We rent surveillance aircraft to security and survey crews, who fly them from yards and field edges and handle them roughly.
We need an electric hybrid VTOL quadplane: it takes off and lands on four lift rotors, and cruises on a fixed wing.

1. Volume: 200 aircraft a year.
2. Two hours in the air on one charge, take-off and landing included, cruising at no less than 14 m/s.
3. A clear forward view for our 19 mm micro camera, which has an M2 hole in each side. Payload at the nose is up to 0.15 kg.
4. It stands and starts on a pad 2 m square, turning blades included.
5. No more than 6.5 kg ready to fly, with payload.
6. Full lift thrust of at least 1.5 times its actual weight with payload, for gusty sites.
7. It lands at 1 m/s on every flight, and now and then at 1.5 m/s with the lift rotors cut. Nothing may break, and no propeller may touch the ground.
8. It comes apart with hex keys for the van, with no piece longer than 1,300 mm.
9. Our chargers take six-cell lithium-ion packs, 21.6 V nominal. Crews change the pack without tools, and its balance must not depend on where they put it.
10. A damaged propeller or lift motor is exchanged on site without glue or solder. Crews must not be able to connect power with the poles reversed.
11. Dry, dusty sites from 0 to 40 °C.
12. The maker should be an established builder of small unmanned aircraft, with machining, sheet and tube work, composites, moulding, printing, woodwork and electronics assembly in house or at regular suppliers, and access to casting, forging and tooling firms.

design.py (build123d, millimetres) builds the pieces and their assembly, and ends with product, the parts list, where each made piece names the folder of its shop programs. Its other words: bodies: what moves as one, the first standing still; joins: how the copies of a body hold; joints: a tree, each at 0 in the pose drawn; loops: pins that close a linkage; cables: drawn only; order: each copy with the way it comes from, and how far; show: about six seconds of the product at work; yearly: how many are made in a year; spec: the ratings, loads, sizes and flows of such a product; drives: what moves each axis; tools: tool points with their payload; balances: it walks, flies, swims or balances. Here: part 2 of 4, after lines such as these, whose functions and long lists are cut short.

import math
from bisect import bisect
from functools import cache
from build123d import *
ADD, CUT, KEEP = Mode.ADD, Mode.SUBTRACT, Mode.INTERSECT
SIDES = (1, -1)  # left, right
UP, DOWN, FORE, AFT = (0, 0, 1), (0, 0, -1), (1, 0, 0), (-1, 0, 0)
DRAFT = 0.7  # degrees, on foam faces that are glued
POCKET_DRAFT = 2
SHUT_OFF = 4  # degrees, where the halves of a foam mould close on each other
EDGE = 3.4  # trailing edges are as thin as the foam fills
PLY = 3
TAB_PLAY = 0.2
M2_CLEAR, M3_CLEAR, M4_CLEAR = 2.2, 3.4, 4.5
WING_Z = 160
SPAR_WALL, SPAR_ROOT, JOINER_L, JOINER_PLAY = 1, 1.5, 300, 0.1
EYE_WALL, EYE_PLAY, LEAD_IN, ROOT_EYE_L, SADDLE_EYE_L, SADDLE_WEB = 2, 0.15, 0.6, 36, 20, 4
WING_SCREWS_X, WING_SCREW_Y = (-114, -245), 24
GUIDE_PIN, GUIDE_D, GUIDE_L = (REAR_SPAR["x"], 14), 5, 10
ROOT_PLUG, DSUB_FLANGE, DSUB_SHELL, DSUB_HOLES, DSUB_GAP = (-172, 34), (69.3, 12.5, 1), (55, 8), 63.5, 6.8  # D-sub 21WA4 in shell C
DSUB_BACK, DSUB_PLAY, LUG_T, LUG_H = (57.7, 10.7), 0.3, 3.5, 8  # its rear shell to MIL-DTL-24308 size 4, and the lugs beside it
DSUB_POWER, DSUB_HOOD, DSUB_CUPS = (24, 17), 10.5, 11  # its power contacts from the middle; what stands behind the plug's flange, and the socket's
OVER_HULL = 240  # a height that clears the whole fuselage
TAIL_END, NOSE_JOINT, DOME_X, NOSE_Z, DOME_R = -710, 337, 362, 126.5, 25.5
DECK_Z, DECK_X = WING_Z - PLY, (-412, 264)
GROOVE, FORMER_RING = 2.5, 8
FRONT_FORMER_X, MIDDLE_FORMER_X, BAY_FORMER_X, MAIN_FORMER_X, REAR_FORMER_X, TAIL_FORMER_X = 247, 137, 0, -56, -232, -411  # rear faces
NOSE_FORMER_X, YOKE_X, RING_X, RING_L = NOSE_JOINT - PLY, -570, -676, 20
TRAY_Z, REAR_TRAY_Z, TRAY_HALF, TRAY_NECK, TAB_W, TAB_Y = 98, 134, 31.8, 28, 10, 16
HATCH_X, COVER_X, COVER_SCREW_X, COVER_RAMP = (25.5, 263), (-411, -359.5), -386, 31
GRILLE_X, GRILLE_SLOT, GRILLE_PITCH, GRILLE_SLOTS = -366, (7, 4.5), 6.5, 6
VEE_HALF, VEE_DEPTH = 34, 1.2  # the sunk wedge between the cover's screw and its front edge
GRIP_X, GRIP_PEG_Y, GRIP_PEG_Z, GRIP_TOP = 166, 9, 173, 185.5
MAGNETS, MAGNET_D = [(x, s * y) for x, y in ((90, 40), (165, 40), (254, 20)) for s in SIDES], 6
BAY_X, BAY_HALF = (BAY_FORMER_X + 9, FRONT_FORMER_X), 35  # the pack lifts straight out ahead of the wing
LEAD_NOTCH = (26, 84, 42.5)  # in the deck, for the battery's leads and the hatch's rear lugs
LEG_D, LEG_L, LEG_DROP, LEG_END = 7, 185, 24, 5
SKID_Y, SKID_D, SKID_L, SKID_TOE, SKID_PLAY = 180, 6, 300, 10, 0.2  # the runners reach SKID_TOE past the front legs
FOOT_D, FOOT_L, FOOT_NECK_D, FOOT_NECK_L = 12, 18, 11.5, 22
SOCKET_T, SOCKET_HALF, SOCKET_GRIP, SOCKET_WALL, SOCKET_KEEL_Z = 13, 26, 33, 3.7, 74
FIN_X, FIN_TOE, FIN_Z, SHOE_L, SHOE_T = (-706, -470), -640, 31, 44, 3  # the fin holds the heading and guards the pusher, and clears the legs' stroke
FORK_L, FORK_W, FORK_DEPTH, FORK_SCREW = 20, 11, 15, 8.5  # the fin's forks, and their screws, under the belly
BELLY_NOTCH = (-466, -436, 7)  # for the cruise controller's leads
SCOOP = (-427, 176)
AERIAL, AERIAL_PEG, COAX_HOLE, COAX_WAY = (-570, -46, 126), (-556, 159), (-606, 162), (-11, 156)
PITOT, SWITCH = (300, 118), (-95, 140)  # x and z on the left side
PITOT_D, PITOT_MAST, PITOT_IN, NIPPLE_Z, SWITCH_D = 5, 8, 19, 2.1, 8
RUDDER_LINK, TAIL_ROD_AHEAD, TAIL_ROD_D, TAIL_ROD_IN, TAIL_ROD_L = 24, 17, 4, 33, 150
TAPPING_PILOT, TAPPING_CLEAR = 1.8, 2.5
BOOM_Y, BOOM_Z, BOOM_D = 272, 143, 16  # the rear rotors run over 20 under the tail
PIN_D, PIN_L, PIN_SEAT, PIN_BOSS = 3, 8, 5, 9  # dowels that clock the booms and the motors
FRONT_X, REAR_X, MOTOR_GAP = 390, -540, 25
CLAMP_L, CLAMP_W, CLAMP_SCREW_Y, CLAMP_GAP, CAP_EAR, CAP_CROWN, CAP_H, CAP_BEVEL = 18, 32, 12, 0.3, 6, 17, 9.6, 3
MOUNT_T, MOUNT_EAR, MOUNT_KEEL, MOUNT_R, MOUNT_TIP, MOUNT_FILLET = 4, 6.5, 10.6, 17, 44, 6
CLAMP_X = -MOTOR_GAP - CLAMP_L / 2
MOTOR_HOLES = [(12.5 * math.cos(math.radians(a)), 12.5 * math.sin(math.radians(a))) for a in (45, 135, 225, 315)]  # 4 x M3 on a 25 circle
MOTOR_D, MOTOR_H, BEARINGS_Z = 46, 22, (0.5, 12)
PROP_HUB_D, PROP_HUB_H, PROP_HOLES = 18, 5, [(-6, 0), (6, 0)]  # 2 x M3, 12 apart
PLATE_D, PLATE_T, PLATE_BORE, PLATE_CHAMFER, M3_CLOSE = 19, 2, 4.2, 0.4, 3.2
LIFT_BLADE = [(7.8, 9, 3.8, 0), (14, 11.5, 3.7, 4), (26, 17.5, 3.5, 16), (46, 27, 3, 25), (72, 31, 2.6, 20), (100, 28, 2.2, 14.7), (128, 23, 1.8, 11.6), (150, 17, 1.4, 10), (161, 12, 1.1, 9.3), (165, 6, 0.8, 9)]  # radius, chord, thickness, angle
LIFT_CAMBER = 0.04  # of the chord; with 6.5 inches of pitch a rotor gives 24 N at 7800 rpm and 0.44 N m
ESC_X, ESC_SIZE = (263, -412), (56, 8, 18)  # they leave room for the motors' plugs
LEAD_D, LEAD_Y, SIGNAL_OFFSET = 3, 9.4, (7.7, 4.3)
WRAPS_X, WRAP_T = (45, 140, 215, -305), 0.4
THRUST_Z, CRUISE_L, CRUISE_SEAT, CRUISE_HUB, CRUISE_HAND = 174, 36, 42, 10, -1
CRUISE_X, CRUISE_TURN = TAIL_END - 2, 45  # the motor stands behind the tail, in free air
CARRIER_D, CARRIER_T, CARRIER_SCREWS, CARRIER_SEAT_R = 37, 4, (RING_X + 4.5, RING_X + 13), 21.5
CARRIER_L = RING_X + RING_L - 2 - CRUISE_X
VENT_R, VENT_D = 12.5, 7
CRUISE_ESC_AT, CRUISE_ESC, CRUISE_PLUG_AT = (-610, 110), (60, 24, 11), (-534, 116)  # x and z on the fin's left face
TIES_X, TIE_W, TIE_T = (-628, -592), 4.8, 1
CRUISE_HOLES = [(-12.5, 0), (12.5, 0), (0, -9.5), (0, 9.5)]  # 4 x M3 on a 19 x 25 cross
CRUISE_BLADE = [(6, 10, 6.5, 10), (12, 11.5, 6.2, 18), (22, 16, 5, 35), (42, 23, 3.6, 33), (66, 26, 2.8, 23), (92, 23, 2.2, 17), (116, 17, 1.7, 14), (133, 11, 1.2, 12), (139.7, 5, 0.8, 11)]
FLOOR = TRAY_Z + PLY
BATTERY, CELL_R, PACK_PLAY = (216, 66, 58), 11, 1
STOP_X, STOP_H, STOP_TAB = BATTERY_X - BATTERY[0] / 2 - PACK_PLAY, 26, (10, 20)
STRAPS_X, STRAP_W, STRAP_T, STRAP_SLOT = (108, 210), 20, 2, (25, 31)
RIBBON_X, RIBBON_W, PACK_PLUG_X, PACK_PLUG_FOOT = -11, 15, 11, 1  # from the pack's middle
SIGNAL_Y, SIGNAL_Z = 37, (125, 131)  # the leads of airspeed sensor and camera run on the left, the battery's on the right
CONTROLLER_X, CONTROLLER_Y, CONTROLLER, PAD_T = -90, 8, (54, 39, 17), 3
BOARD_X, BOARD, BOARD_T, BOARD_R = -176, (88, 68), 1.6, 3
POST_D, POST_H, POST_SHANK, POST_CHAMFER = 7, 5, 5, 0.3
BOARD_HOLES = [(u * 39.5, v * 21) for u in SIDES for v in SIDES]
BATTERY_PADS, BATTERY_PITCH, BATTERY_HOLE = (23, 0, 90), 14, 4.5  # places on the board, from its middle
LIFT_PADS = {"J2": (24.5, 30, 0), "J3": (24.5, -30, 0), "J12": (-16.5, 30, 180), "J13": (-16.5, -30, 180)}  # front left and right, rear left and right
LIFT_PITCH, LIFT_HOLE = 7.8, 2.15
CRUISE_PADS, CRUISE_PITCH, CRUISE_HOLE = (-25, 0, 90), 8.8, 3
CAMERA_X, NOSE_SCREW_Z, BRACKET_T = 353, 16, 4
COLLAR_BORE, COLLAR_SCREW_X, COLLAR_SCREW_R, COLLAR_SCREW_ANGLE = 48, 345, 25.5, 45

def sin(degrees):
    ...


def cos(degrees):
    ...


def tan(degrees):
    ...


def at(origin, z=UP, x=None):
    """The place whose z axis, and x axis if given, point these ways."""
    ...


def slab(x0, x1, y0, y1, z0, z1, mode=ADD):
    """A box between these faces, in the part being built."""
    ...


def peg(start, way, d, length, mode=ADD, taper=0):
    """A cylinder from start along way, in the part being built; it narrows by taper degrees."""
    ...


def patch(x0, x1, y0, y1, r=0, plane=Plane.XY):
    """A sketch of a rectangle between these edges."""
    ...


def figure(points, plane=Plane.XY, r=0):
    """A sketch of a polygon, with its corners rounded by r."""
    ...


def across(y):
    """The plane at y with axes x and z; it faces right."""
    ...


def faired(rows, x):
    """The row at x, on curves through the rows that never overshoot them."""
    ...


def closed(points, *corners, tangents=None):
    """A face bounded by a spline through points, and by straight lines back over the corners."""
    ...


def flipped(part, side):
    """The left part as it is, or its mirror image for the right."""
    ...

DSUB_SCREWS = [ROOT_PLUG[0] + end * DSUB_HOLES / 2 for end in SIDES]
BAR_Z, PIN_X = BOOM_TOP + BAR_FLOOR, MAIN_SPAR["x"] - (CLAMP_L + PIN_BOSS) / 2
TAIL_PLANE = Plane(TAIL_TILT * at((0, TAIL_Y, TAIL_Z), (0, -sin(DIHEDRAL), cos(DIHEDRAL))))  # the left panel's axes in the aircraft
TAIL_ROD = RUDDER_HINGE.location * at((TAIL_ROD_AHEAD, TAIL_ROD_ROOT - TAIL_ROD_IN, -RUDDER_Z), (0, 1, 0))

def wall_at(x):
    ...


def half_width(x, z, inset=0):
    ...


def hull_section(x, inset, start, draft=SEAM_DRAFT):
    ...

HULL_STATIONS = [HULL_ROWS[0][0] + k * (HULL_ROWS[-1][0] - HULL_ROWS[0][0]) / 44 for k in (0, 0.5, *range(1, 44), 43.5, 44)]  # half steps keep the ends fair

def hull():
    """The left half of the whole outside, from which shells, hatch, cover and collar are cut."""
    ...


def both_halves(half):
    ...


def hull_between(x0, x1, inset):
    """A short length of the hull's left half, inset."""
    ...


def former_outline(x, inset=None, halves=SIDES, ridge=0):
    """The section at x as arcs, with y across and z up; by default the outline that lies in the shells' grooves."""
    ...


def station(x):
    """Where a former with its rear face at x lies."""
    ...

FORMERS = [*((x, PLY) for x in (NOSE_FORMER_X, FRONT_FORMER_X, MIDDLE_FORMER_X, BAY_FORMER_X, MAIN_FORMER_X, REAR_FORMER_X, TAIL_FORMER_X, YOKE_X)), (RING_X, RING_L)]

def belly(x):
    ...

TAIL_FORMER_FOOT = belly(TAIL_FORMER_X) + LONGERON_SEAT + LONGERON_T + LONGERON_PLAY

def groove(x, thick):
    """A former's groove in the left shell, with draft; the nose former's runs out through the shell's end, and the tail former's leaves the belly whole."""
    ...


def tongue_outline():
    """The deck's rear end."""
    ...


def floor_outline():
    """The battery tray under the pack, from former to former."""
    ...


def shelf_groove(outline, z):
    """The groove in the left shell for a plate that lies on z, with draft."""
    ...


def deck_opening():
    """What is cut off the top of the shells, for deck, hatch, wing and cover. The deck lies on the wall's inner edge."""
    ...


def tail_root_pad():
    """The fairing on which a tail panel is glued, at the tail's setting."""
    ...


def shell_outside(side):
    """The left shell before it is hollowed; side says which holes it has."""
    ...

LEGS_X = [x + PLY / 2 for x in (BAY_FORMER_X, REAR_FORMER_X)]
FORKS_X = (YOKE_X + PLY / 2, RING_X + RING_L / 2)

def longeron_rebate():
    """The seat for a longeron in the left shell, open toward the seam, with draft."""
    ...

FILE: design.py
@cache
def shell_room():
    """The inside of the left shell, with the grooves for formers, deck and battery tray, the longeron's seat, the way for the pack, and the notches in the belly"""
    notches = [BELLY_NOTCH, *((x - FORK_L / 2 - 0.3, x + FORK_L / 2 + 0.3, FORK_W / 2 + 0.2) for x in FORKS_X),
               *((x - SOCKET_T / 2 - 0.2, x + SOCKET_T / 2 + 0.2, SOCKET_HALF + 0.2) for x in LEGS_X)]
    with BuildPart() as room:
        add([groove(x, thick) for x, thick in FORMERS])
        add(deck_opening(), mode=CUT)  # the formers' grooves end with the wall
        loft([hull_section(x, wall_at(x), -2, SHUT_OFF) for x in HULL_STATIONS])
        add([shelf_groove(tongue_outline(), DECK_Z), shelf_groove(floor_outline(), TRAY_Z), longeron_rebate()])
        extrude(patch(150, BAY_X[1] + 1, 140, WING_Z, plane=across(BAY_HALF)), BAY_HALF + 2, taper=-DRAFT)
        for x0, x1, half in notches:
            extrude(patch(x0, x1, belly(x1) - 6, belly(x0) + 14, plane=across(half)), half + 2, taper=-DRAFT)
    return room.part


def make_shell(side):
    with BuildPart() as shell:
        add(shell_outside(side))
        add(shell_room(), mode=CUT)
    return flipped(shell.part, side)


def make_left_shell():
    return make_shell(1)


def make_right_shell():
    return make_shell(-1)


@cache
def hatch_outside():
    with BuildPart() as half:
        add(hull())
        plan = [(HATCH_X[0], -9), (HATCH_X[0], 75), (HATCH_X[1], 35), (HATCH_X[1], -9)]  # the edge is blunt where the top flattens
        extrude(figure(plan, Plane.XY.offset(WING_Z)), 24, taper=POCKET_DRAFT, mode=KEEP)
    with BuildPart() as hatch:
        add(both_halves(half.part))
        for s in SIDES:  # tapered lugs at both ends locate it in the deck
            for x0, x1, y in ((LEAD_NOTCH[0] + 1.5, LEAD_NOTCH[0] + 15, LEAD_NOTCH[2]), (BAY_X[1] - 18, BAY_X[1], BAY_HALF)):
                extrude(patch(x0, x1 - 0.1, s * (y - 5.4), s * (y - 0.1), 2, Plane.XY.offset(WING_Z + 1)), -4.5, taper=12)
            peg((GRIP_X, s * GRIP_PEG_Y, GRIP_PEG_Z - 2), UP, 4, 10, CUT, -1)
        for x, y in MAGNETS:
            peg((x, y, WING_Z - 1), UP, MAGNET_D + 0.15, 3, CUT, 1)
    return hatch.part


def hatch_room():
    """Room over the straps, the ribbon, the battery's plug and its leads"""
    with BuildPart() as room:
        for x0, x1, y0, y1, top, taper in ((30, 226, -30, 30, 164, 20), (54, 114, -33, 28, 170.5, 15), (100, 197, -17, 17, 172.2, 5), (45, 84, -43, -20, 165.5, 25), (104, 142, 8, 32, 167.5, 12)):
            extrude(patch(x0, x1, y0, y1, 6, Plane.XY.offset(WING_Z - 1)), top - WING_Z + 1, taper=taper)
    return room.part


def make_hatch():
    with BuildPart() as hatch:
        add(hatch_outside())
        add(hatch_room(), mode=CUT)
    return hatch.part


def make_hatch_grip():
    """A bar with a groove along each side for the fingertips."""
    with BuildPart() as grip:
        extrude(patch(GRIP_X - 5.5, GRIP_X + 5.5, -22, 22, 3, Plane.XY.offset(GRIP_PEG_Z)), GRIP_TOP - GRIP_PEG_Z)
        fillet(grip.faces().sort_by(Axis.Z)[-1].edges(), 1)
        for s in SIDES:
            extrude(patch(GRIP_X + s * 1.8, GRIP_X + s * 9, GRIP_TOP - 7, GRIP_TOP - 2, 1.5, across(0)), 25, both=True, mode=CUT)
        add([hull(), flipped(hull(), -1)], mode=CUT)
        for s in SIDES:
            peg((GRIP_X, s * GRIP_PEG_Y, GRIP_PEG_Z), UP, 3.9, 5)
    return grip.part


def make_rear_cover():
    """Fairs the deck behind the wing; its front ramps down to the wing's trailing edge, with a grille in a sunk wedge that airs the radios."""
    def under_ramp(inset):
        x, z = COVER_X[1] - inset, WING_Z + EDGE - 1.7 * inset
        return figure([(COVER_X[0] + inset, WING_Z - inset), (x, WING_Z - inset), (x, z + 0.6 * inset), (x - 50, z + 0.6 * inset + 50 * tan(COVER_RAMP)), (COVER_X[0] + inset, WING_Z + 40)], across(60))
    with BuildPart() as hollow:
        add(hull_between(COVER_X[0], COVER_X[1], 1.7))
        extrude(under_ramp(1.6), 70, mode=KEEP)
        peg((COVER_SCREW_X, 0, WING_Z - 5), UP, 9.5, 40, CUT)  # leaves the screw's boss
    with BuildPart() as half:
        add(hull())
        extrude(under_ramp(0), 70, mode=KEEP)
        add(hollow.part, mode=CUT)
    with BuildPart() as wedge:
        extrude(figure([(COVER_SCREW_X, 0), *((COVER_X[1] + 1.5, s * VEE_HALF) for s in SIDES)], Plane.XY.offset(WING_Z)), 40)
        split(bisect_by=Plane((COVER_X[1], 0, WING_Z + EDGE - VEE_DEPTH), z_dir=(sin(COVER_RAMP), 0, cos(COVER_RAMP))))
    with BuildPart() as cover:
        add(both_halves(half.part))
        add(wedge.part, mode=CUT)
        peg((COVER_SCREW_X, 0, WING_Z - 1), UP, M3_CLEAR, 10, CUT)
        peg((COVER_SCREW_X, 0, WING_Z + 4), UP, 6.6, 25, CUT)
        with BuildSketch(Plane((GRILLE_X, 0, WING_Z))):
            with GridLocations(0, GRILLE_PITCH, 1, GRILLE_SLOTS):
                RectangleRounded(*GRILLE_SLOT, 1)
        extrude(amount=20, mode=CUT)
    return cover.part


def make_air_scoop():
    """Leads air down the tail; it leaves through the carrier and the cruise motor."""
    x, z = SCOOP
    y = half_width(x, z)

    def hood(wall, past):
        with BuildPart() as part:
            for dx, high, wide in ((-17 + wall, 4, 8), (-4, 10, 9), (14 + past, 13, 9)):
                with BuildSketch(Plane.YZ.offset(x + dx)):
                    with Locations((y - 6, z)):
                        RectangleRounded(2 * (high + 6 - wall), 2 * (wide - wall), 6 - wall)
            loft()
        return part.part
    with BuildPart() as scoop:
        add(hood(0, 0))
        add(hood(1.4, 1), mode=CUT)
        slab(x - 30, x + 30, 0, y - 14, z - 30, z + 30, CUT)
        add(hull(), mode=CUT)
        add(tail_root_pad(), mode=CUT)
    return scoop.part


COLLAR_SCREWS = [at((COLLAR_SCREW_X, 0, NOSE_Z), (0, s * sin(COLLAR_SCREW_ANGLE), -cos(COLLAR_SCREW_ANGLE))) * Pos(0, 0, COLLAR_SCREW_R) for s in SIDES]


def make_nose_collar():
    """Carries the dome, and slides off the camera's bracket with it."""
    x0, x1 = NOSE_JOINT, DOME_X
    with BuildPart() as half:
        add(hull())
        slab(x0, x1, -5, 60, 0, OVER_HULL, KEEP)
    with BuildPart() as collar:
        add(both_halves(half.part))
        peg((x0 - 1, 0, NOSE_Z), FORE, COLLAR_BORE, 30, CUT)
        peg((x1 - DOME_SKIRT - 0.2, 0, NOSE_Z), FORE, 2 * DOME_R + 0.2, 10, CUT)  # rebate for the dome
        for screw in COLLAR_SCREWS:
            peg(screw.position, Plane(screw).z_dir, 5, 10, CUT)
            peg(screw.position, -Plane(screw).z_dir, TAPPING_CLEAR, 4, CUT)
    return collar.part


DOME_T, DOME_SKIRT = 1, 4


def dome_profile(r):
    """Half the section of a dome of radius r, on a skirt with 3 degrees of draft."""
    with BuildSketch(Plane.XZ) as profile:
        with BuildLine():
            edge = (r * cos(3), r * sin(3))
            ThreePointArc(edge, (r * cos(45), r * sin(45)), (0, r))
            Polyline((0, r), (0, -DOME_SKIRT), (edge[0] + (edge[1] + DOME_SKIRT) * tan(3), -DOME_SKIRT), edge)
        make_face()
    return profile.sketch


DOME_OUT = DOME_R - 0.2


def make_nose_dome():
    with BuildPart() as dome:
        revolve(dome_profile(DOME_OUT), Axis.Z)
        revolve(dome_profile(DOME_OUT - DOME_T), Axis.Z, mode=CUT)
    return dome.part


def make_camera_bracket():
    """Takes a 19 mm micro camera between its cheeks, and the collar on its rim and two lugs; z points forward, y up"""
    reach, lug = CAMERA_X - NOSE_JOINT, COLLAR_SCREW_X - NOSE_JOINT
    with BuildPart() as bracket:
        peg((0, 0, 0), UP, COLLAR_BORE - 0.4, BRACKET_T)
        chamfer(bracket.edges().sort_by(Axis.Z)[-1], 0.6)
        with BuildSketch():
            Circle(COLLAR_BORE / 2 - 0.2)
            Circle(17.5, mode=CUT)
            with PolarLocations(20, 2, -90 - COLLAR_SCREW_ANGLE, 4 * COLLAR_SCREW_ANGLE):
                Rectangle(12, 7, mode=KEEP)
        extrude(amount=lug + 3.5)
        for s in SIDES:
            with BuildSketch(Plane.YZ.offset(s * 10.55)):
                add(figure([(-9, 1), (9, 1), (4, reach + 3.5), (-4, reach + 3.5)]))
            extrude(amount=1.05, both=True)
            peg((0, s * NOSE_SCREW_Z, 0), UP, M3_CLEAR, BRACKET_T, CUT)
            way = Vector(s * sin(COLLAR_SCREW_ANGLE), -cos(COLLAR_SCREW_ANGLE), 0)
            peg(way * 16.5 + Vector(0, 0, lug), way, TAPPING_PILOT, 10, CUT)
        peg((-15, 0, reach), FORE, M2_CLEAR, 30, CUT)
        peg((0, 0, 0), UP, 10, BRACKET_T, CUT)
    return bracket.part


def on_leg(along, above=0, side=1):
    """A point (y, z) by a leg's axis: along it from the runner, and above it."""
    return side * (SKID_Y - along * cos(LEG_DROP) + above * sin(LEG_DROP)), FOOT_D / 2 + along * sin(LEG_DROP) + above * cos(LEG_DROP)


def up_leg(side=1):
    return Vector(0, -side * cos(LEG_DROP), sin(LEG_DROP))


def rod_bore(mouth, way, d, length):
    """A glued seat for a rod or tube with a lead-in at its mouth, in the part being built."""
    peg(mouth, way, d + SKID_PLAY, length, CUT)
    peg(mouth, way, d + SKID_PLAY + 2 * LEAD_IN, LEAD_IN + 0.5, CUT, 45)


def make_skid_socket():
    """Straddles a former's foot through the belly; both legs bottom in it, in the former's plane, so that their moments cancel"""
    mouth, reach = LEG_END + LEG_L - SOCKET_GRIP, LEG_D / 2 + SOCKET_WALL
    keel = on_leg((SOCKET_KEEL_Z - on_leg(0, -reach)[1]) / sin(LEG_DROP), -reach)
    half = [keel, on_leg(mouth, -reach), on_leg(mouth, reach), (SOCKET_HALF, belly(LEGS_X[0])), (SOCKET_HALF, TRAY_Z - 0.3)]
    with BuildPart() as socket:
        extrude(figure([*half, *((-y, z) for y, z in half[::-1])], Plane.YZ, 1.5), SOCKET_T / 2, both=True)
        extrude(station(-PLY / 2 - 0.1) * former_outline(LEGS_X[0]), PLY + 0.2, dir=FORE, mode=CUT)
        for s in SIDES:
            rod_bore((0, *on_leg(mouth, side=s)), up_leg(s), LEG_D, SOCKET_GRIP)
    return socket.part


def make_skid_foot():
    """A tee that ties a leg to its runner, and slides on the ground as the leg spreads; the runner lies along x"""
    with BuildPart() as foot:
        peg((-FOOT_L / 2, 0, 0), FORE, FOOT_D, FOOT_L)
        fillet(foot.edges().filter_by(GeomType.CIRCLE), 1.5)
        peg((0, 0, 0), up_leg(), FOOT_NECK_D, FOOT_NECK_L)
        rod_bore(up_leg() * FOOT_NECK_L, -up_leg(), LEG_D, FOOT_NECK_L - LEG_END)
        for end in SIDES:
            rod_bore((end * FOOT_L / 2, 0, 0), (-end, 0, 0), SKID_D, FOOT_L)
    return foot.part


def make_ventral_fin():
    """Its y is the aircraft's height; two tabs stand in the forks of tail yoke and tail ring"""
    rear, front = FIN_X
    root = [(x, belly(x) - 0.4) for x in (rear + k * (front - rear) / 8 for k in range(9))]
    with BuildSketch() as blade:
        add(figure([(rear, FIN_Z), (FIN_TOE, FIN_Z), (front + 40, belly(front) + 35), (rear, belly(front) + 35)]))
        fillet(blade.vertices().group_by(Axis.Y)[0].sort_by(Axis.X)[-1], 40)
    with BuildPart() as fin:
        with BuildSketch():
            add(figure([*root, (front, 0), (rear, 0)]))
            add(blade.sketch, mode=KEEP)
            for x in FORKS_X:
                add(patch(x - FORK_L / 2 + 0.5, x + FORK_L / 2 - 0.5, belly(x) - 5, belly(x) + 1))
                with Locations((x, belly(x) - FORK_SCREW)):
                    Circle(M3_CLOSE / 2, mode=CUT)
            with Locations([(x, CRUISE_ESC_AT[1] + s * (CRUISE_ESC[1] / 2 + 1.25)) for x in TIES_X for s in SIDES]):
                Rectangle(TIE_W + 1, 2.5, mode=CUT)
        extrude(amount=PLY)
    return fin.part


def make_fin_shoe():
    """The tail skid, on the fin's heel"""
    x0, x1, z = FIN_X[0], FIN_X[0] + SHOE_L, FIN_Z - SHOE_T
    with BuildPart() as shoe:
        extrude(figure([(x0 - 2, z), (x1 - 8, z), (x1, FIN_Z + 1), (x1 - 6, FIN_Z + 8), (x0 - 2, FIN_Z + 8)], across(0), 1.5), PLY / 2 + 1.6, both=True)
        slab(x0, x1 + 1, -PLY / 2 - 0.1, PLY / 2 + 0.1, FIN_Z, FIN_Z + 10, CUT)
    return shoe.part


def fin_fork(x):
    """A keel that reaches through the belly and takes a tab of the fin"""
    with BuildPart() as fork:
        slab(x - FORK_L / 2, x + FORK_L / 2, -FORK_W / 2, FORK_W / 2, belly(x) - FORK_DEPTH, belly(x) + 11)
        slot = [(PLY / 2 + 0.1, 1), (PLY / 2 + 0.1, LEAD_IN - FORK_DEPTH), (PLY / 2 + 0.1 + LEAD_IN, -FORK_DEPTH)]
        extrude(station(x) * figure([(y, belly(x) + z) for y, z in (*slot, *((-y, z) for y, z in slot[::-1]))]), FORK_L, both=True, mode=CUT)
        peg((x, -FORK_W, belly(x) - FORK_SCREW), (0, 1, 0), M3_CLEAR, 2 * FORK_W, CUT)
    return fork.part


def make_aerial_mount():
    """A strut from the right shell down to the telemetry aerial's socket."""
    x, z = AERIAL_PEG
    y = -half_width(x, z)
    foot, eye = Vector(x, y + 4, z - 2), Vector(AERIAL) + Vector(0, 0, 4)
    with BuildPart() as mount:
        extrude(patch(x - 18, x + 14, z - 18, z + 4, 3, across(y + 13)), 18)
        add(flipped(hull_between(x - 22, x + 18, -2.4), -1), mode=KEEP)
        peg(foot, eye - foot, 8, (eye - foot).length)
        peg(Vector(AERIAL) - Vector(4, 0, 0), FORE, 11, 8)
        peg(Vector(AERIAL) + Vector(4, 0, 0), FORE, 9.6, 8, CUT)
        add(flipped(hull(), -1), mode=CUT)
        add(flipped(tail_root_pad(), -1), mode=CUT)
        peg((x, y - 1.6, z), (0, 1, 0), 4.7, 7.5)
        peg(Vector(AERIAL) - Vector(8, 0, 0), FORE, 6.5, 16, CUT)  # SMA socket
    return mount.part


def make_pitot_foot():
    """A pad that fits the nose, with a sleeve for the pitot tube's mast"""
    x, z = PITOT
    y = half_width(x, z)
    with BuildPart() as foot:
        extrude(patch(x - 15, x + 15, z - 10, z + 10, 7, across(y + 9)), 22)
        add(hull_between(x - 18, x + 18, -1.8), mode=KEEP)
        peg((x, y - 4, z), (0, 1, 0), PITOT_MAST + 4, 11)
        add(hull(), mode=CUT)
        peg((x, y - 8, z), (0, 1, 0), PITOT_MAST + 0.15, 20, CUT)
    return foot.part


# ---------------------------------------------------------------- inner frame

def tab_slots(z, places):
    """Slots for the tabs of a tray that lies on z."""
    with BuildSketch() as slots:
        with Locations([(y, z + PLY / 2) for y in places]):
            Rectangle(TAB_W + TAB_PLAY, PLY + TAB_PLAY)
    return slots.sketch


def make_former(x, windows, slots, tabs=(), openings=()):
    """A ring under the deck, with windows between these heights, slots for trays, tabs into the deck, and other openings."""
    mid = x + PLY / 2
    with BuildSketch() as light:
        for z0, z1 in windows:
            add(patch(-60, 60, z0, z1))
        add(former_outline(mid, wall_at(mid) - GROOVE + FORMER_RING), mode=KEEP)
    with BuildPart() as former:
        with BuildSketch():
            add(former_outline(mid))
            add(patch(-60, 60, DECK_Z, OVER_HULL), mode=CUT)
            for y in tabs:
                add(patch(y - 3, y + 3, DECK_Z - 1, WING_Z))
            add(light.sketch, mode=CUT)
            for z, places in slots:
                add(tab_slots(z, places), mode=CUT)
            for opening in openings:
                add(patch(*opening), mode=CUT)
        extrude(amount=PLY)
    return former.part


DECK_TABS, SIDE_TABS = (-30, 30), (-TAB_Y, TAB_Y)


def make_front_former():
    """The pack's front stop; the nose's leads pass beside the pack."""
    ways = [(s * (SIGNAL_Y - 2.5), s * (SIGNAL_Y + 2), SIGNAL_Z[0] - 3, SIGNAL_Z[1] + 3, 1.5) for s in SIDES]
    return make_former(FRONT_FORMER_X, [(106, 118), (140, 151)], [(TRAY_Z, SIDE_TABS)], openings=ways)


def make_middle_former():
    """A cradle under the pack's middle; its arms rise through notches in the tray, and carry it to the shells' sides and the deck."""
    neck, side = TRAY_NECK + TAB_PLAY / 2, BAY_HALF + 0.5
    half = [(neck, TRAY_Z), (neck, FLOOR), (side, FLOOR + 8), (side, SIGNAL_Z[0] - 6), (SIGNAL_Y + 3, SIGNAL_Z[0] - 3), (SIGNAL_Y + 3, SIGNAL_Z[1] + 3), (side, SIGNAL_Z[1] + 6), (side, OVER_HULL)]
    with BuildPart() as former:
        with BuildSketch():
            add(former_outline(MIDDLE_FORMER_X + PLY / 2))
            add(patch(-60, 60, DECK_Z, OVER_HULL), mode=CUT)
            add(figure([*half, *((-y, z) for y, z in half[::-1])]), mode=CUT)
        extrude(amount=PLY)
    return former.part


def make_bay_former():
    """Stands on the front legs; it slides over the tray's narrow end, up to its shoulders."""
    slot = (-TRAY_HALF - TAB_PLAY / 2, TRAY_HALF + TAB_PLAY / 2, TRAY_Z - TAB_PLAY / 2, FLOOR + TAB_PLAY / 2)
    return make_former(BAY_FORMER_X, [(107, 150)], [], DECK_TABS, [slot])


def make_pack_stop():
    """A knee between tray and bay former that keeps the pack from sliding aft, with a lead-in at its top; its y is the height over the tray."""
    back = BAY_FORMER_X + PLY
    with BuildPart() as stop:
        with BuildSketch():
            add(figure([(back, 0), (STOP_X, 0), (STOP_X, STOP_H - 6), (STOP_X - 4, STOP_H), (STOP_X - 9, STOP_H), (back, 6)]))
            add(patch(*STOP_TAB, -PLY, 0))
        extrude(amount=PLY)
    return stop.part


def make_main_former():
    return make_former(MAIN_FORMER_X, [(106, 150)], [(TRAY_Z, (-TAB_Y, 0, TAB_Y))], DECK_TABS)


def make_rear_former():
    return make_former(REAR_FORMER_X, [(106, 129), (141, 151)], [(TRAY_Z, SIDE_TABS), (REAR_TRAY_Z, SIDE_TABS)], DECK_TABS)


def make_tail_former():
    """Its foot is flat, and passes over the longerons."""
    return make_former(TAIL_FORMER_X, [(140.5, 152)], [(REAR_TRAY_Z, (0,))], openings=[(-60, 60, 0, TAIL_FORMER_FOOT)])


def make_nose_former():
    with BuildPart() as former:
        extrude(former_outline(NOSE_FORMER_X + PLY / 2), PLY, dir=UP)
        peg((0, NOSE_Z, 0), UP, 10, PLY, CUT)
        for s in SIDES:
            peg((0, NOSE_Z + s * NOSE_SCREW_Z, 0), UP, 4.2, PLY, CUT)
    return former.part


def make_tail_ring():
    """Lines the tail for the motor carrier, which thrusts on its front shoulder; z points forward, y up."""
    with BuildPart() as ring:
        extrude(Pos(0, -THRUST_Z, 0) * former_outline(RING_X + PLY / 2), RING_L, dir=UP)
        add((station(RING_X) * Pos(0, THRUST_Z, 0)).inverse() * fin_fork(FORKS_X[1]))
        peg((0, 0, 0), UP, CARRIER_D + 0.4, CRUISE_X + CARRIER_L - RING_X, CUT)
        peg((0, 0, 0), UP, CARRIER_D + 1.6, 1, CUT, 45)
        peg((0, 0, 0), UP, CARRIER_D - 4, RING_L, CUT)
        for x in CARRIER_SCREWS:
            peg((0, 0, x - RING_X), FORE, M3_CLEAR, 30, CUT)
            peg((CARRIER_SEAT_R, 0, x - RING_X), FORE, 6.5, 5, CUT)
    return ring.part


def make_motor_carrier():
    """A cup that holds the cruise motor behind the tail, and comes out with it; z points forward from the motor's seat, y up."""
    with BuildPart() as carrier:
        peg((0, 0, 0), UP, CARRIER_D, CARRIER_L)
        chamfer(carrier.edges().sort_by(Axis.Z)[-1], 0.4)
        peg((0, 0, CARRIER_T), UP, CARRIER_D - 3.2, CARRIER_L, CUT)
        slab(12, CARRIER_D / 2 - 1, -4.5, 4.5, CARRIER_L - 18.5, CARRIER_L - 0.5)
        with BuildSketch():
            Circle(4)
            with PolarLocations(VENT_R, 4):
                Circle(VENT_D / 2)
            with Locations([Rot(0, 0, -CRUISE_TURN) * Pos(*hole) for hole in CRUISE_HOLES]):
                Circle(M3_CLEAR / 2)
        extrude(amount=CARRIER_T, mode=CUT)
        for x in CARRIER_SCREWS:  # for M3 inserts
            peg((0, 0, x - CRUISE_X), FORE, 4, 30, CUT)
    return carrier.part


def make_tail_yoke():
    """A printed former with a socket for each tail rod, and a fork for the fin."""
    rod = TAIL_PLANE.location * TAIL_ROD
    start, way = rod.position, Plane(rod).z_dir
    with BuildPart() as yoke:
        extrude(station(YOKE_X) * former_outline(YOKE_X + PLY / 2), PLY, dir=FORE)
        extrude(station(YOKE_X) * patch(-13, 13, 175, 190, 5), PLY, dir=FORE, mode=CUT)
        peg((YOKE_X, *COAX_WAY), FORE, 4.5, PLY, CUT)
        add(fin_fork(FORKS_X[0]))
        for mode, d, back, length in ((ADD, 8.5, 2.5, 21), (CUT, TAIL_ROD_D + 0.1, 0.3, 30)):
            for s in SIDES:
                p = start - way * back
                peg((p.X, s * p.Y, p.Z), (way.X, s * way.Y, way.Z), d, length, mode)
    return yoke.part


def make_tray(x0, x1, halves, rear_tabs, front_tabs, openings=(), holes=(), wider=None):
    """A tray between the formers' faces x0 and x1; halves: (x, half width) from rear to front; wider: a sketch that adds to it."""
    with BuildPart() as tray:
        with BuildSketch():
            add(figure([*halves, *((x, -y) for x, y in halves[::-1])]))
            if wider:
                add(wider)
            for x, tabs in ((x0 - PLY, rear_tabs), (x1, front_tabs)):
                for y in tabs:
                    add(patch(x, x + PLY, y - TAB_W / 2, y + TAB_W / 2))
            for opening in openings:
                add(patch(*opening), mode=CUT)
            if holes:
                with Locations(holes):
                    Circle(POST_SHANK / 2 + 0.05, mode=CUT)
        extrude(amount=PLY)
    return tray.part


def make_battery_tray():
    """Under the pack both its edges are glued in the shells' grooves, and it lies on three formers."""
    x0, x1, shoulder = MAIN_FORMER_X + PLY, FRONT_FORMER_X, BAY_FORMER_X + PLY
    with BuildSketch() as floor:
        add(floor_outline())
        add(patch(shoulder, x1, -60, 60), mode=KEEP)
    openings = [*((a, b, -15, 15, 8) for a, b in ((42, 92), (150, 194))), (-45, -8, -12, 22, 8)]
    for s in SIDES:
        openings += [(x - STRAP_W / 2 - 1, x + STRAP_W / 2 + 1, s * STRAP_SLOT[0], s * STRAP_SLOT[1]) for x in STRAPS_X]
        openings += [(MIDDLE_FORMER_X - TAB_PLAY / 2, MIDDLE_FORMER_X + PLY + TAB_PLAY / 2, s * TRAY_NECK, s * 60),
                     (STOP_TAB[0] - TAB_PLAY / 2, STOP_TAB[1] + TAB_PLAY / 2, s * TAB_Y - (PLY + TAB_PLAY) / 2, s * TAB_Y + (PLY + TAB_PLAY) / 2)]
    return make_tray(x0, x1, [(x0, TRAY_HALF), (shoulder, TRAY_HALF)], SIDE_TABS, SIDE_TABS, openings, wider=floor.sketch)

def make_avionics_tray():
    x0, x1 = REAR_FORMER_X + PLY, MAIN_FORMER_X
    windows = [(BOARD_X - 32, BOARD_X + 32, -20, 20, 8)]
    return make_tray(x0, x1, [(x0, TRAY_HALF), (x1, TRAY_HALF)], SIDE_TABS, (0,), windows, [(BOARD_X + u, v) for u, v in BOARD_HOLES])


def make_radio_tray():
    x0, x1 = TAIL_FORMER_X + PLY, REAR_FORMER_X
    return make_tray(x0, x1, [(x0, 14), (-340, 28), (x1, 28)], (0,), SIDE_TABS, [(-270, -242, -18, 18, 8)])


def make_deck():
    """Ties the open top of the shells together, and seats wing, hatch and cover; its tongue carries the tail across the rear bay."""
    x0, x1 = DECK_X
    edge = [(x, half_width(x, WING_Z)) for x in (x0 + k * (x1 - x0) / 20 for k in range(21))]
    with BuildPart() as deck:
        with BuildSketch():
            with BuildLine():
                for s in SIDES:
                    for k in range(0, 20, 2):
                        three = [(x, s * y) for x, y in edge[k:k + 3]]
                        Line(three[0], three[2]) if abs(three[0][1] + three[2][1] - 2 * three[1][1]) < 0.1 else ThreePointArc(three)
                for x, y in (edge[0], edge[-1]):
                    Line((x, y), (x, -y))
            make_face()
            add(tongue_outline())
            for opening in ((*BAY_X, -BAY_HALF, BAY_HALF, 2), (*LEAD_NOTCH[:2], -LEAD_NOTCH[2], LEAD_NOTCH[2], 2),
                            *((x - STRAP_W / 2 - 2, x + STRAP_W / 2 + 2, -BAY_HALF - 1.5, BAY_HALF + 1.5, 1) for x in STRAPS_X),
                            (-50, -6, -BAY_HALF, BAY_HALF, 8), (-101, -62, -30, 30, 8), (-219, -127, -23.5, 23.5, 3), (-375, -260, -31, 31, 8), (-436, -416, -21, 21, 5),
                            *((ROOT_PLUG[0] - 28.4, ROOT_PLUG[0] + 28.4, s * ROOT_PLUG[1] - 5.2, s * ROOT_PLUG[1] + 5.2, 1) for s in SIDES)):
                add(patch(*opening), mode=CUT)
            with Locations([(x + PLY / 2, y) for x in (BAY_FORMER_X, MAIN_FORMER_X, REAR_FORMER_X) for y in DECK_TABS]):
                Rectangle(PLY + TAB_PLAY, 6 + TAB_PLAY, mode=CUT)
            for places, d in ((MAGNETS, MAGNET_D + 0.1), ([(x, s * WING_SCREW_Y) for x in WING_SCREWS_X for s in SIDES], 6), ([(COVER_SCREW_X, 0)], 4.2),
                              ([(x, s * ROOT_PLUG[1]) for x in DSUB_SCREWS for s in SIDES], M3_CLOSE), ([(GUIDE_PIN[0], s * GUIDE_PIN[1]) for s in SIDES], GUIDE_D + 0.4)):
                with Locations(places):
                    Circle(d / 2, mode=CUT)
        extrude(amount=PLY)
    return deck.part


def make_wing_bar():
    """Doubles the deck under two wing screws."""
    with BuildPart() as bar:
        extrude(patch(-10, 10, -38, 38, 4), PLY)
        for s in SIDES:
            peg((0, s * WING_SCREW_Y, 0), UP, 5.5, PLY, CUT)
    return bar.part


# ---------------------------------------------------------------- lift drives

def mount_outline():
    """Clamp, motor seat, and the tip that guards the motor."""
    x0, x1, half = -MOTOR_GAP - CLAMP_L, -MOTOR_GAP, CLAMP_W / 2
    with BuildSketch() as outline:
        add(figure([(x0, -half), (x1 + 4, -half), (-14, -12), (-14, 12), (x1 + 4, half), (x0, half)], r=2))
        add(figure([(-16, -12), (-8, -12), (-8, 12), (-16, 12)]))
        Circle(MOUNT_R)
        add(figure([(8, -10), (MOUNT_TIP, -4), (MOUNT_TIP, 4), (8, 10)]))
        with Locations((MOUNT_TIP, 0)):
            Circle(4)
        offset(amount=MOUNT_FILLET)
        offset(amount=-MOUNT_FILLET)
    return outline.sketch


MOUNT_KEEL_X, MOUNT_KEEL_W, MOUNT_BORE, MOUNT_SLOT = -15, 18, 10, (22, 40, 5)


def make_motor_mount():
    """The lower half of a clamp on the boom's end, with the motor's seat on its top face; the boom leaves toward -x."""
    with BuildPart() as mount:
        extrude(mount_outline(), -MOUNT_KEEL)
        slab(MOUNT_KEEL_X, 60, -30, 30, -MOUNT_T, -20, CUT)
        for s in SIDES:
            slab(-60, 0, s * MOUNT_KEEL_W / 2, s * 30, -MOUNT_EAR, -20, CUT)
            peg((CLAMP_X, s * CLAMP_SCREW_Y, 0), DOWN, 3, 10, CUT)  # M3
        with BuildSketch(Plane((-MOTOR_GAP, 0, CLAMP_GAP))):
            with BuildLine():
                Polyline((0, BOOM_D / 2), (-30, BOOM_D / 2), (-30, 0), (BOOM_D / 2, 0))
                RadiusArc((0, BOOM_D / 2), (BOOM_D / 2, 0), BOOM_D / 2)
            make_face()
        revolve(axis=Axis((0, 0, CLAMP_GAP), FORE), mode=CUT)
        for x, y in MOTOR_HOLES:
            peg((x, y, 0), DOWN, M3_CLEAR, 10, CUT)
        peg((0, 0, 0), DOWN, MOUNT_BORE, 10, CUT)
        peg((CLAMP_X, 0, 0), DOWN, PIN_D, MOUNT_KEEL, CUT)  # reamed for the dowel
        with BuildSketch():
            with Locations((sum(MOUNT_SLOT[:2]) / 2, 0)):
                SlotOverall(MOUNT_SLOT[1] - MOUNT_SLOT[0], MOUNT_SLOT[2])
        extrude(amount=-10, mode=CUT)
    return mount.part


def make_boom():
    """Along x, as it lies in the aircraft; it comes drilled in a jig for the dowels of saddle and motor mounts."""
    with BuildPart() as boom:
        add(at((REAR_X + MOTOR_GAP, 0, 0), FORE) * make_tube(BOOM_D, FRONT_X - REAR_X - 2 * MOTOR_GAP))
        for x, way in ((FRONT_X + CLAMP_X, DOWN), (REAR_X - CLAMP_X, DOWN), (PIN_X, UP)):
            peg((x, 0, 0), way, PIN_D + 0.05, BOOM_D, CUT)
    return boom.part


def make_clamp_cap():
    """The other half of all eight boom clamps; the boom lies along x, under z = 0."""
    ear, crown = CLAMP_W / 2, CAP_CROWN / 2
    half = [(ear, 0), (ear, CAP_EAR), (crown, CAP_EAR), (crown, CAP_H - CAP_BEVEL), (crown - CAP_BEVEL, CAP_H)]
    with BuildPart() as cap:
        extrude(figure([*half, *((-y, z) for y, z in half[::-1])], Plane.YZ), CLAMP_L / 2, both=True)
        peg((-20, 0, -CLAMP_GAP), FORE, BOOM_D, 40, CUT)
        for s in SIDES:
            peg((0, s * CLAMP_SCREW_Y, 0), UP, M3_CLEAR, CAP_EAR, CUT)
    return cap.part


def make_prop_plate():
    with BuildPart() as plate:
        peg((0, 0, 0), UP, PLATE_D, PLATE_T)
        chamfer(plate.edges().sort_by(Axis.Z)[-1], PLATE_CHAMFER)
        peg((0, 0, 0), UP, PLATE_BORE, PLATE_T, CUT)
        for x, y in PROP_HOLES:
            peg((x, y, 0), UP, M3_CLOSE, PLATE_T, CUT)
    return plate.part


def make_motor_base():
    """The foot and bearing tube of a 4008 outrunner."""
    with BuildPart() as base:
        peg((0, 0, 0), UP, 2 * MOUNT_R, 4)
        chamfer(base.edges().sort_by(Axis.Z)[-1], 0.8)
        peg((0, 0, 0), UP, 13, 16)
        peg((0, 0, 0), UP, 7.4, 16, CUT)
        peg((0, 0, 0), UP, 9, BEARINGS_Z[0] + 4, CUT)
        peg((0, 0, BEARINGS_Z[1]), UP, 9, 4, CUT)
        for x, y in MOTOR_HOLES:
            peg((x, y, 0), UP, 3, 4, CUT)
        with PolarLocations(11.8, 4):
            Cylinder(2.8, 10, mode=CUT)
    return base.part


def make_stator(bore=13, outer=41, z0=7.5, z1=15.5):
    """Twelve wound teeth on their ring."""
    r = outer / 2
    with BuildPart() as stator:
        with BuildSketch(Plane.XY.offset(z0)):
            Circle(r)
            Circle(r - 1.4, mode=CUT)
            with PolarLocations(r, 12, 15):
                Rectangle(5, 1.6, mode=CUT)
            Circle(0.55 * r)
            Circle(bore / 2, mode=CUT)
        extrude(amount=z1 - z0)
        coil = Solid.extrude((Plane.YZ.offset(0.5 * r) * patch(-0.125 * r, 0.125 * r, z0 - 2, z1 + 1.8, 0.09 * r)).face(), (0.5 * r - 1, 0, 0))
        with PolarLocations(0, 12):
            add(coil)
    return stator.part


def bell_can(d, z0, z1, magnets, bore):
    """A steel ring with fourteen magnets between the heights given, under a lid with six spokes."""
    r = d / 2
    with BuildPart() as bell:
        peg((0, 0, z0), UP, d, z1 - z0)
        chamfer(bell.edges().sort_by(Axis.Z)[-1], 1)
        peg((0, 0, z0), UP, d - 2, z1 - z0 - 2, CUT)
        with BuildSketch(Plane.XY.offset(z1 - 3)):
            Circle(r - 3)
            Circle(0.44 * r, mode=CUT)
            with PolarLocations(r / 2, 6):
                Rectangle(r, 3, mode=CUT)
        extrude(amount=4, mode=CUT)
        with BuildSketch(Plane.XY.offset(magnets[0])):
            Circle(r - 0.5)
            Circle(bore / 2, mode=CUT)
            with PolarLocations(r - 1.5, 14):
                Rectangle(4, 1.6, mode=CUT)
        extrude(amount=magnets[1] - magnets[0])
    return bell.part


def make_motor_bell():
    """Bell and shaft, with the circlip under the lower bearing."""
    with BuildPart() as bell:
        add(bell_can(MOTOR_D, 6, 19.8, (7.5, 15.5), 41.6))
        peg((0, 0, 16.5), UP, PROP_HUB_D, MOTOR_H - 16.5)
        peg((0, 0, -0.8), UP, 4, MOTOR_H + 7.3)
        peg((0, 0, BEARINGS_Z[1] + 4), UP, 5.6, 1)
        peg((0, 0, BEARINGS_Z[0]), DOWN, 5.6, 0.6)
        for x, y in PROP_HOLES:
            peg((x, y, MOTOR_H), DOWN, 3, 6, CUT)
    return bell.part


def make_bearing(bore, outer, width):
    """A shielded ball bearing, its inside undrawn."""
    with BuildPart() as bearing:
        peg((0, 0, 0), UP, outer, width)
        peg((0, 0, 0), UP, bore, width, CUT)
        for z in (0, width - 0.2):
            with BuildSketch(Plane.XY.offset(z)):
                Circle(outer / 2 - 0.7)
                Circle(bore / 2 + 0.8, mode=CUT)
            extrude(amount=0.2, mode=CUT)
    return bearing.part


def make_propeller(blade, hand, hub_d, hub_h, bore, holes=(), camber=0):
    """Two blades along x; it pulls toward +z when it turns by its hand."""
    sections = []
    for k in range(25):
        r, chord, thick, angle = faired(blade, blade[0][0] + k * (blade[-1][0] - blade[0][0]) / 24)
        foil = [(-0.6, 0.08), (-0.25, 0.42), (0.1, 0.55), (0.33, 0.35), (0.4, 0), (0.3, -0.35), (0, -0.42), (-0.3, -0.3), (-0.6, -0.08)]
        foil = [(u * chord, v * thick + camber * chord * (4 * (u + 0.6) * (0.4 - u) - 0.8)) for u, v in foil]
        points = [(r, hand * (u * cos(angle) - v * sin(angle)), hub_h / 2 + u * sin(angle) + v * cos(angle)) for u, v in foil]
        sections.append(closed(points))
    with BuildPart() as one:
        loft(sections)
    with BuildPart() as propeller:
        peg((0, 0, 0), UP, hub_d, hub_h)
        with PolarLocations(0, 2):
            add(one.part)
        peg((0, 0, 0), UP, bore, hub_h, CUT)
        for x, y in holes:
            peg((x, y, 0), UP, 3.2, hub_h, CUT)
    return propeller.part


def make_lift_propeller(hand):
    return make_propeller(LIFT_BLADE, hand, PROP_HUB_D + 1.5, PROP_HUB_H, 4.05, PROP_HOLES, LIFT_CAMBER)


def make_wrap(inside, width):
    """Tape wound round a boom and what lies on it, along z."""
    with BuildPart() as wrap:
        with BuildSketch():
            add(inside)
            offset(amount=WRAP_T)
            add(inside, mode=CUT)
        extrude(amount=width / 2, both=True)
    return wrap.part


def belt_outline(big, small, distance, small_y):
    """The outline round a circle at the origin and small circles at (distance, +-small_y)."""
    lean = math.degrees(math.acos((big - small) / math.hypot(distance, small_y)) + math.atan2(small_y, distance))
    a, b = (big * cos(lean), big * sin(lean)), (distance + small * cos(lean), small_y + small * sin(lean))
    with BuildSketch() as outline:
        with BuildLine():
            ThreePointArc(a, (-big, 0), (a[0], -a[1]))
            for s in SIDES:
                Line((a[0], s * a[1]), (b[0], s * b[1]))
                ThreePointArc((b[0], s * b[1]), (distance + small * cos(lean / 2), s * (small_y + small * sin(lean / 2))), (distance + small, s * small_y))
            Line((distance + small, -small_y), (distance + small, small_y))
        make_face()
    return outline.sketch


def make_lead_wrap():
    return make_wrap(belt_outline(BOOM_D / 2, 2.4, LEAD_Y - 0.7, 2.6), 15)


def make_controller_wrap():
    return make_wrap(belt_outline(BOOM_D / 2, 2, BOOM_D / 2 + ESC_SIZE[1] - 2, ESC_SIZE[2] / 2 - 2), 34)


def make_lift_controller():
    """A sleeved speed controller; it lies along x."""
    with BuildPart() as controller:
        Box(*ESC_SIZE)
        fillet(controller.edges().filter_by(Axis.X), 2)
    return controller.part


# ---------------------------------------------------------------- cruise drive

def make_cruise_base():
    with BuildPart() as base:
        peg((0, 0, 0), UP, 35, 5)
        chamfer(base.edges().sort_by(Axis.Z)[0], 1)
        peg((0, 0, 0), UP, 13, 29)
        peg((0, 0, 0), UP, 9, 29, CUT)
        peg((0, 0, 0), UP, 11, 6, CUT)
        peg((0, 0, 24), UP, 11, 5, CUT)
        for x, y in CRUISE_HOLES:
            peg((x, y, 0), UP, 3, 5, CUT)
        with PolarLocations(VENT_R, 4, CRUISE_TURN):
            Cylinder(3, 12, mode=CUT)
    return base.part


def make_cruise_stator():
    return make_stator(13, 29, 9, 29)


def make_cruise_bell():
    """Bell, shaft with its circlip, and the propeller's driver."""
    with BuildPart() as bell:
        add(bell_can(35, 6, CRUISE_L, (9, 29), 29.6))
        peg((0, 0, -0.5), UP, 5, CRUISE_SEAT + CRUISE_HUB + 9)
        peg((0, 0, 1), DOWN, 6.9, 0.7)
        peg((0, 0, 29), UP, 6.9, 6)
        peg((0, 0, CRUISE_L), UP, 12, CRUISE_SEAT - CRUISE_L)
        peg((0, 0, CRUISE_SEAT), DOWN, 18, 3)
    return bell.part


def make_cable_tie():
    """Round the cruise controller and through the fin, along z; x is toward the left."""
    inside = patch(-PLY / 2, PLY / 2 + CRUISE_ESC[2], -CRUISE_ESC[1] / 2, CRUISE_ESC[1] / 2)
    with BuildPart() as tie:
        with BuildSketch():
            add(inside)
            offset(amount=TIE_T)
            add(inside, mode=CUT)
        extrude(amount=TIE_W / 2, both=True)
    return tie.part


def make_cruise_propeller():
    """It turns so that its drag tightens the nut."""
    return make_propeller(CRUISE_BLADE, CRUISE_HAND, 19, CRUISE_HUB, 5.05)


# ---------------------------------------------------------------- bought parts

def make_tube(d, length, wall=SPAR_WALL):
    with BuildPart() as tube:
        with BuildSketch():
            Circle(d / 2)
            if wall:
                Circle(d / 2 - wall, mode=CUT)
        extrude(amount=length)
    return tube.part


def make_case(length, width, height, r=2):
    """The housing or sleeve of an electronic unit, standing on z = 0."""
    with BuildPart() as case:
        extrude(patch(-length / 2, length / 2, -width / 2, width / 2, r), height)
        chamfer(case.faces().sort_by(Axis.Z)[-1].edges(), min(r / 2, 1))
    return case.part


def make_battery():
    """Three bundles of eight 21700 cells in their sleeve, between spacers, under a flat protection board."""
    length, width, high = BATTERY
    cells = [*((y * 2 * CELL_R, z) for y in (-1, 0, 1) for z in (CELL_R, high - CELL_R)), *((s * CELL_R, high / 2) for s in SIDES)]
    with BuildSketch(Plane.YZ) as bundle:
        with Locations(cells):
            Circle(CELL_R)
        add(patch(6 - width / 2, width / 2 - 6, 5, high - 5))
        add(patch(-2 * CELL_R, 2 * CELL_R, high / 2, high))
    with BuildPart() as pack:
        extrude(bundle.sketch, length / 2, both=True)
        for k in range(4):
            extrude(patch(-width / 2, width / 2, 0, high, CELL_R, Plane.YZ.offset((k / 3 - 0.5) * (length - 2))), 1, both=True)
        extrude(patch(-width / 2, width / 2, 0, high, CELL_R, Plane.YZ.offset(RIBBON_X)), RIBBON_W / 2 + 1, both=True)
    return pack.part


def make_ribbon():
    """Webbing down both sides of the pack, with a bight beside the plug to lift it by; along z, y is up from the tray's top."""
    half, high = BATTERY[1] / 2, BATTERY[2]
    with BuildSketch() as inside:
        add(patch(-half, half, 0, high, CELL_R))
        add(figure([(15, high - 5), (29, high - 7), (27, high + 6), (17, high + 6)], r=2))
    with BuildPart() as ribbon:
        with BuildSketch():
            add(inside.sketch)
            offset(amount=0.8)
            add(inside.sketch, mode=CUT)
            add(patch(-40, 40, -5, CELL_R + 1), mode=CUT)
        extrude(amount=RIBBON_W / 2, both=True)
    return ribbon.part


def make_strap():
    """A hook-and-loop strap that stays on the tray and opens over the pack, along z; y is up from the tray's top."""
    half, high = BATTERY[1] / 2, BATTERY[2]
    with BuildSketch() as inside:
        add(patch(-half, half, 0, high, CELL_R))
        add(figure([(-STRAP_SLOT[0], -PLY), (STRAP_SLOT[0], -PLY), (half - 1.9, 4.8), (1.9 - half, 4.8)]))
    with BuildPart() as strap:
        with BuildSketch():
            add(inside.sketch)
            offset(amount=STRAP_T)
            add(inside.sketch, mode=CUT)
        extrude(amount=STRAP_W / 2, both=True)
    return strap.part


def make_damping_pad():
    """Soft foam under the flight controller"""
    with BuildPart() as pad:
        extrude(patch(2 - CONTROLLER[0] / 2, CONTROLLER[0] / 2 - 2, 2 - CONTROLLER[1] / 2, CONTROLLER[1] / 2 - 2, 3), PAD_T)
        extrude(patch(-14, 14, -7, 7, 3), PAD_T, mode=CUT)
    return pad.part


def make_flight_controller():
    with BuildPart() as unit:
        add(make_case(*CONTROLLER, 4))
        with Locations([(x, y, CONTROLLER[2]) for x in (-14, 0, 14) for y in (-12, 12)]):
            Box(10, 4.5, 6, mode=CUT)
    return unit.part


def keyed(length, width):
    """The outline of a power connector, with two corners off against a wrong plugging; plus is the pole at the square end."""
    a, b, c = length / 2, width / 2, width / 3
    return figure([(-a, -b), (a - c, -b), (a, c - b), (a, b - c), (a - c, b), (-a, b)])


def make_socket(outline, height, depth, wall):
    with BuildPart() as socket:
        extrude(outline, height)
        with BuildSketch(Plane.XY.offset(height)):
            add(outline)
            offset(amount=-wall, kind=Kind.INTERSECTION)
        extrude(amount=-depth, mode=CUT)
    return socket.part


def make_plug(outline, height, depth, wall):
    """It stands on its socket's mouth."""
    with BuildPart() as plug:
        extrude(outline, height)
        with BuildSketch():
            add(outline)
            offset(amount=-wall, kind=Kind.INTERSECTION)
        extrude(amount=-depth)
    return plug.part


XT30, XT60, EC8 = (15.6, 5.6, 12, 8), (15.6, 8.2, 15, 8), (28, 11, 30, 30)  # length, width, socket, plug
MR30 = (15.6, 5.6, 12, 8)  # three poles in a row
PH = (4.5, 6, 2.5)  # width, socket, plug


def make_power_pair(size):
    outline = keyed(*size[:2])
    return make_socket(outline, size[2], size[3], 0.8), make_plug(outline, size[3], size[3], 0.8)


def make_pack_pair():
    """The socket is fast on the pack, on a foot that lifts the plug over the ribbon; y is up."""
    outline = keyed(*EC8[:2])
    with BuildPart() as socket:
        add(make_socket(outline, EC8[2], 12, 0.8))
        slab(-10, 10, -EC8[1] / 2 - PACK_PLUG_FOOT, -EC8[1] / 2, 0, EC8[2] - 3)
    return socket.part, make_plug(outline, EC8[3], 12, 0.8)


def dsub_shell(more):
    """The D of a D-sub."""
    a, b = DSUB_SHELL[0] / 2 + more, DSUB_SHELL[1] / 2 + more
    return figure([(-a, -b), (a, -b), (a - 2 * b * tan(10), b), (2 * b * tan(10) - a, b)], r=2 + more)


def dsub_back():
    """The rear shell of a D-sub."""
    return patch(-DSUB_BACK[0] / 2, DSUB_BACK[0] / 2, -DSUB_BACK[1] / 2, DSUB_BACK[1] / 2, 2)


def make_wing_socket():
    """The live half, under the deck; the flange's face is z = 0, with an M3 clinch nut at each end."""
    length, width, thick = DSUB_FLANGE
    with BuildPart() as socket:
        extrude(patch(-length / 2, length / 2, -width / 2, width / 2, 1), -thick)
        extrude(dsub_shell(0), 6.2, dir=UP)
        extrude(dsub_back(), -thick - 5)
        extrude(patch(-12, 12, -2.5, 2.5), -DSUB_CUPS)
        for end in SIDES:
            for x in DSUB_POWER:
                peg((end * x, 0, 0), DOWN, 4.5, DSUB_CUPS)
            peg((end * DSUB_HOLES / 2, 0, 0), DOWN, 5.5, 4)
            peg((end * DSUB_HOLES / 2, 0, 0), DOWN, 3, 4, CUT)
    return socket.part


def make_wing_plug():
    """The half in the wing; the flange's face is z = 0, and its right-angle contacts lead out sideways."""
    length, width, thick = DSUB_FLANGE
    with BuildPart() as plug:
        extrude(patch(-length / 2, length / 2, -width / 2, width / 2, 1), thick)
        extrude(dsub_shell(0.6), 6, dir=DOWN)
        extrude(dsub_shell(0.1), 6, dir=DOWN, mode=CUT)
        extrude(dsub_back(), thick + DSUB_HOOD)
        for end in SIDES:
            peg((end * DSUB_HOLES / 2, 0, 0), UP, M3_CLOSE, thick, CUT)
    return plug.part


def make_signal_pair(pins):
    outline = patch(-pins - 1, pins + 1, -PH[0] / 2, PH[0] / 2)
    return make_socket(outline, PH[1], 4.2, 0.5), make_plug(outline, PH[2], 4.2, 0.5)


def make_board():
    """Power distribution, two servo supplies and the video supply"""
    with BuildPart() as board:
        extrude(patch(-BOARD[0] / 2, BOARD[0] / 2, -BOARD[1] / 2, BOARD[1] / 2, BOARD_R), BOARD_T)
        for u, v in BOARD_HOLES:
            peg((u, v, 0), UP, M3_CLOSE, BOARD_T, CUT)
        leads = [(BATTERY_PADS, BATTERY_PITCH, BATTERY_HOLE), (CRUISE_PADS, CRUISE_PITCH, CRUISE_HOLE), *((pads, LIFT_PITCH, LIFT_HOLE) for pads in LIFT_PADS.values())]
        for (u, v, turn), pitch, d in leads:  # the heavy leads are soldered through
            for s in SIDES:
                peg((u + s * pitch / 2 * cos(turn), v + s * pitch / 2 * sin(turn), 0), UP, d, BOARD_T, CUT)
    return board.part


def make_board_post():
    """Glued into the tray, tapped M3"""
    with BuildPart() as post:
        peg((0, 0, 0), UP, POST_D, POST_H)
        peg((0, 0, 0), DOWN, POST_SHANK, PLY)
        chamfer(post.edges().sort_by(Axis.Z)[0], POST_CHAMFER)
        peg((0, 0, -PLY), UP, 3, POST_H + PLY, CUT)
    return post.part


def make_antenna():
    with BuildPart() as puck:
        peg((0, 0, 0), UP, 50, 12)
        fillet(puck.edges().sort_by(Axis.Z)[-1], 7)
    return puck.part


def make_aerial():
    """A whip on its SMA socket, along z."""
    with BuildPart() as aerial:
        peg((0, 0, -9), UP, 6.35, 14)
        peg((0, 0, 4), UP, 9, 14)
        peg((0, 0, 18), UP, 8.4, 74, taper=1.4)
        fillet(aerial.edges().sort_by(Axis.Z)[-1], 2)
    return aerial.part


def make_camera():
    """The lens looks along z; the side holes lie on the x axis."""
    with BuildPart() as camera:
        extrude(patch(-9.5, 9.5, -9.5, 9.5, 2), 7, both=True)
        peg((0, 0, 7), UP, 12, 7)
        peg((0, 0, 14), UP, 15, 8)
        peg((0, 0, 21), UP, 11, 2, CUT)
        for s in SIDES:
            peg((s * 9.5, 0, 0), (-s, 0, 0), 2, 4, CUT)
    return camera.part


def make_pitot():
    """A pitot-static probe; the mast lies along y and the tube points forward. The upper bore opens at the tip, the lower in two side holes."""
    with BuildPart() as pitot:
        peg((0, -12, 0), (0, 1, 0), PITOT_MAST, 20)
        for d, z, tip, mode in ((PITOT_D, 0, 70, ADD), (1.4, 1.1, 70, CUT), (1.4, -1.1, 48, CUT)):
            with BuildLine() as path:
                FilletPolyline((0, -12, z), (0, 20, z), (tip, 20, z), radius=9)
            with BuildSketch(across(-12)):
                with Locations((0, z)):
                    Circle(d / 2)
            sweep(path=path.line, mode=mode)
        peg((44, 10, -1.1), (0, 1, 0), 0.8, 20, CUT)
        for s in SIDES:  # nipples for the hoses
            peg((0, -12, s * NIPPLE_Z), (0, -1, 0), 3, PITOT_IN - 12)
            peg((0, -11, s * NIPPLE_Z), (0, -1, 0), 1.6, PITOT_IN - 11, CUT)
    return pitot.part


def make_switch():
    with BuildPart() as switch:
        peg((0, 0, 0), DOWN, SWITCH_D, 12)
        peg((0, 0, 0), UP, 10.5, 1.5)
        peg((0, 0, 1.5), UP, 5.5, 2)
    return switch.part


HEADS = {"ISO4762": {2: (3.8, 2, 1.5), 3: (5.5, 3, 2.5), 4: (7, 4, 3)}, "ISO7380": {3: (5.7, 1.65, 2)}, "TAPPING": {2.2: (4.2, 1.8, 1.3)}}


def make_screw(standard, d, length):
    head, high, key = HEADS[standard][d]
    with BuildPart() as screw:
        peg((0, 0, 0), UP, head, high)
        top = screw.edges().sort_by(Axis.Z)[-1]
        chamfer(top, d / 10) if standard == "ISO4762" else fillet(top, 0.7 * high)
        peg((0, 0, 0), DOWN, d, length)
        with BuildSketch(Plane.XY.offset(high)):
            RegularPolygon(key / 2, 6, major_radius=False)
        extrude(amount=-0.55 * high, mode=CUT)
    return screw.part


def make_nut(d, flats, hexagon, high):
    """A lock nut's collar stands above its hexagon."""
    with BuildPart() as nut:
        with BuildSketch():
            RegularPolygon(flats / 2, 6, major_radius=False)
        extrude(amount=hexagon)
        peg((0, 0, 0), UP, 0.94 * flats, high)
        peg((0, 0, 0), UP, d, high, CUT)
    return nut.part


def make_insert():
    with BuildPart() as insert:
        peg((0, 0, 0), DOWN, 4, 5)
        peg((0, 0, 0), DOWN, 3, 5, CUT)
    return insert.part


def make_tee_nut(d, barrel, length, flange):
    """The barrel rises from the flange's top at z = 0."""
    with BuildPart() as nut:
        peg((0, 0, 0), DOWN, flange, 1)
        peg((0, 0, 0), UP, barrel, length)
        peg((0, 0, -1), UP, d, length + 1, CUT)
    return nut.part


# ---------------------------------------------------------------- places

def sided(place, side):
    """A place on the left side, or the one that answers to it on the right."""
    plane = Plane(place)
    origin, z, x = (Vector(v.X, side * v.Y, v.Z) for v in (plane.origin, plane.z_dir, plane.x_dir))
    return at(origin, z, x)


WING, HOME = Pos(0, 0, WING_Z), Pos(0, 0, 0)
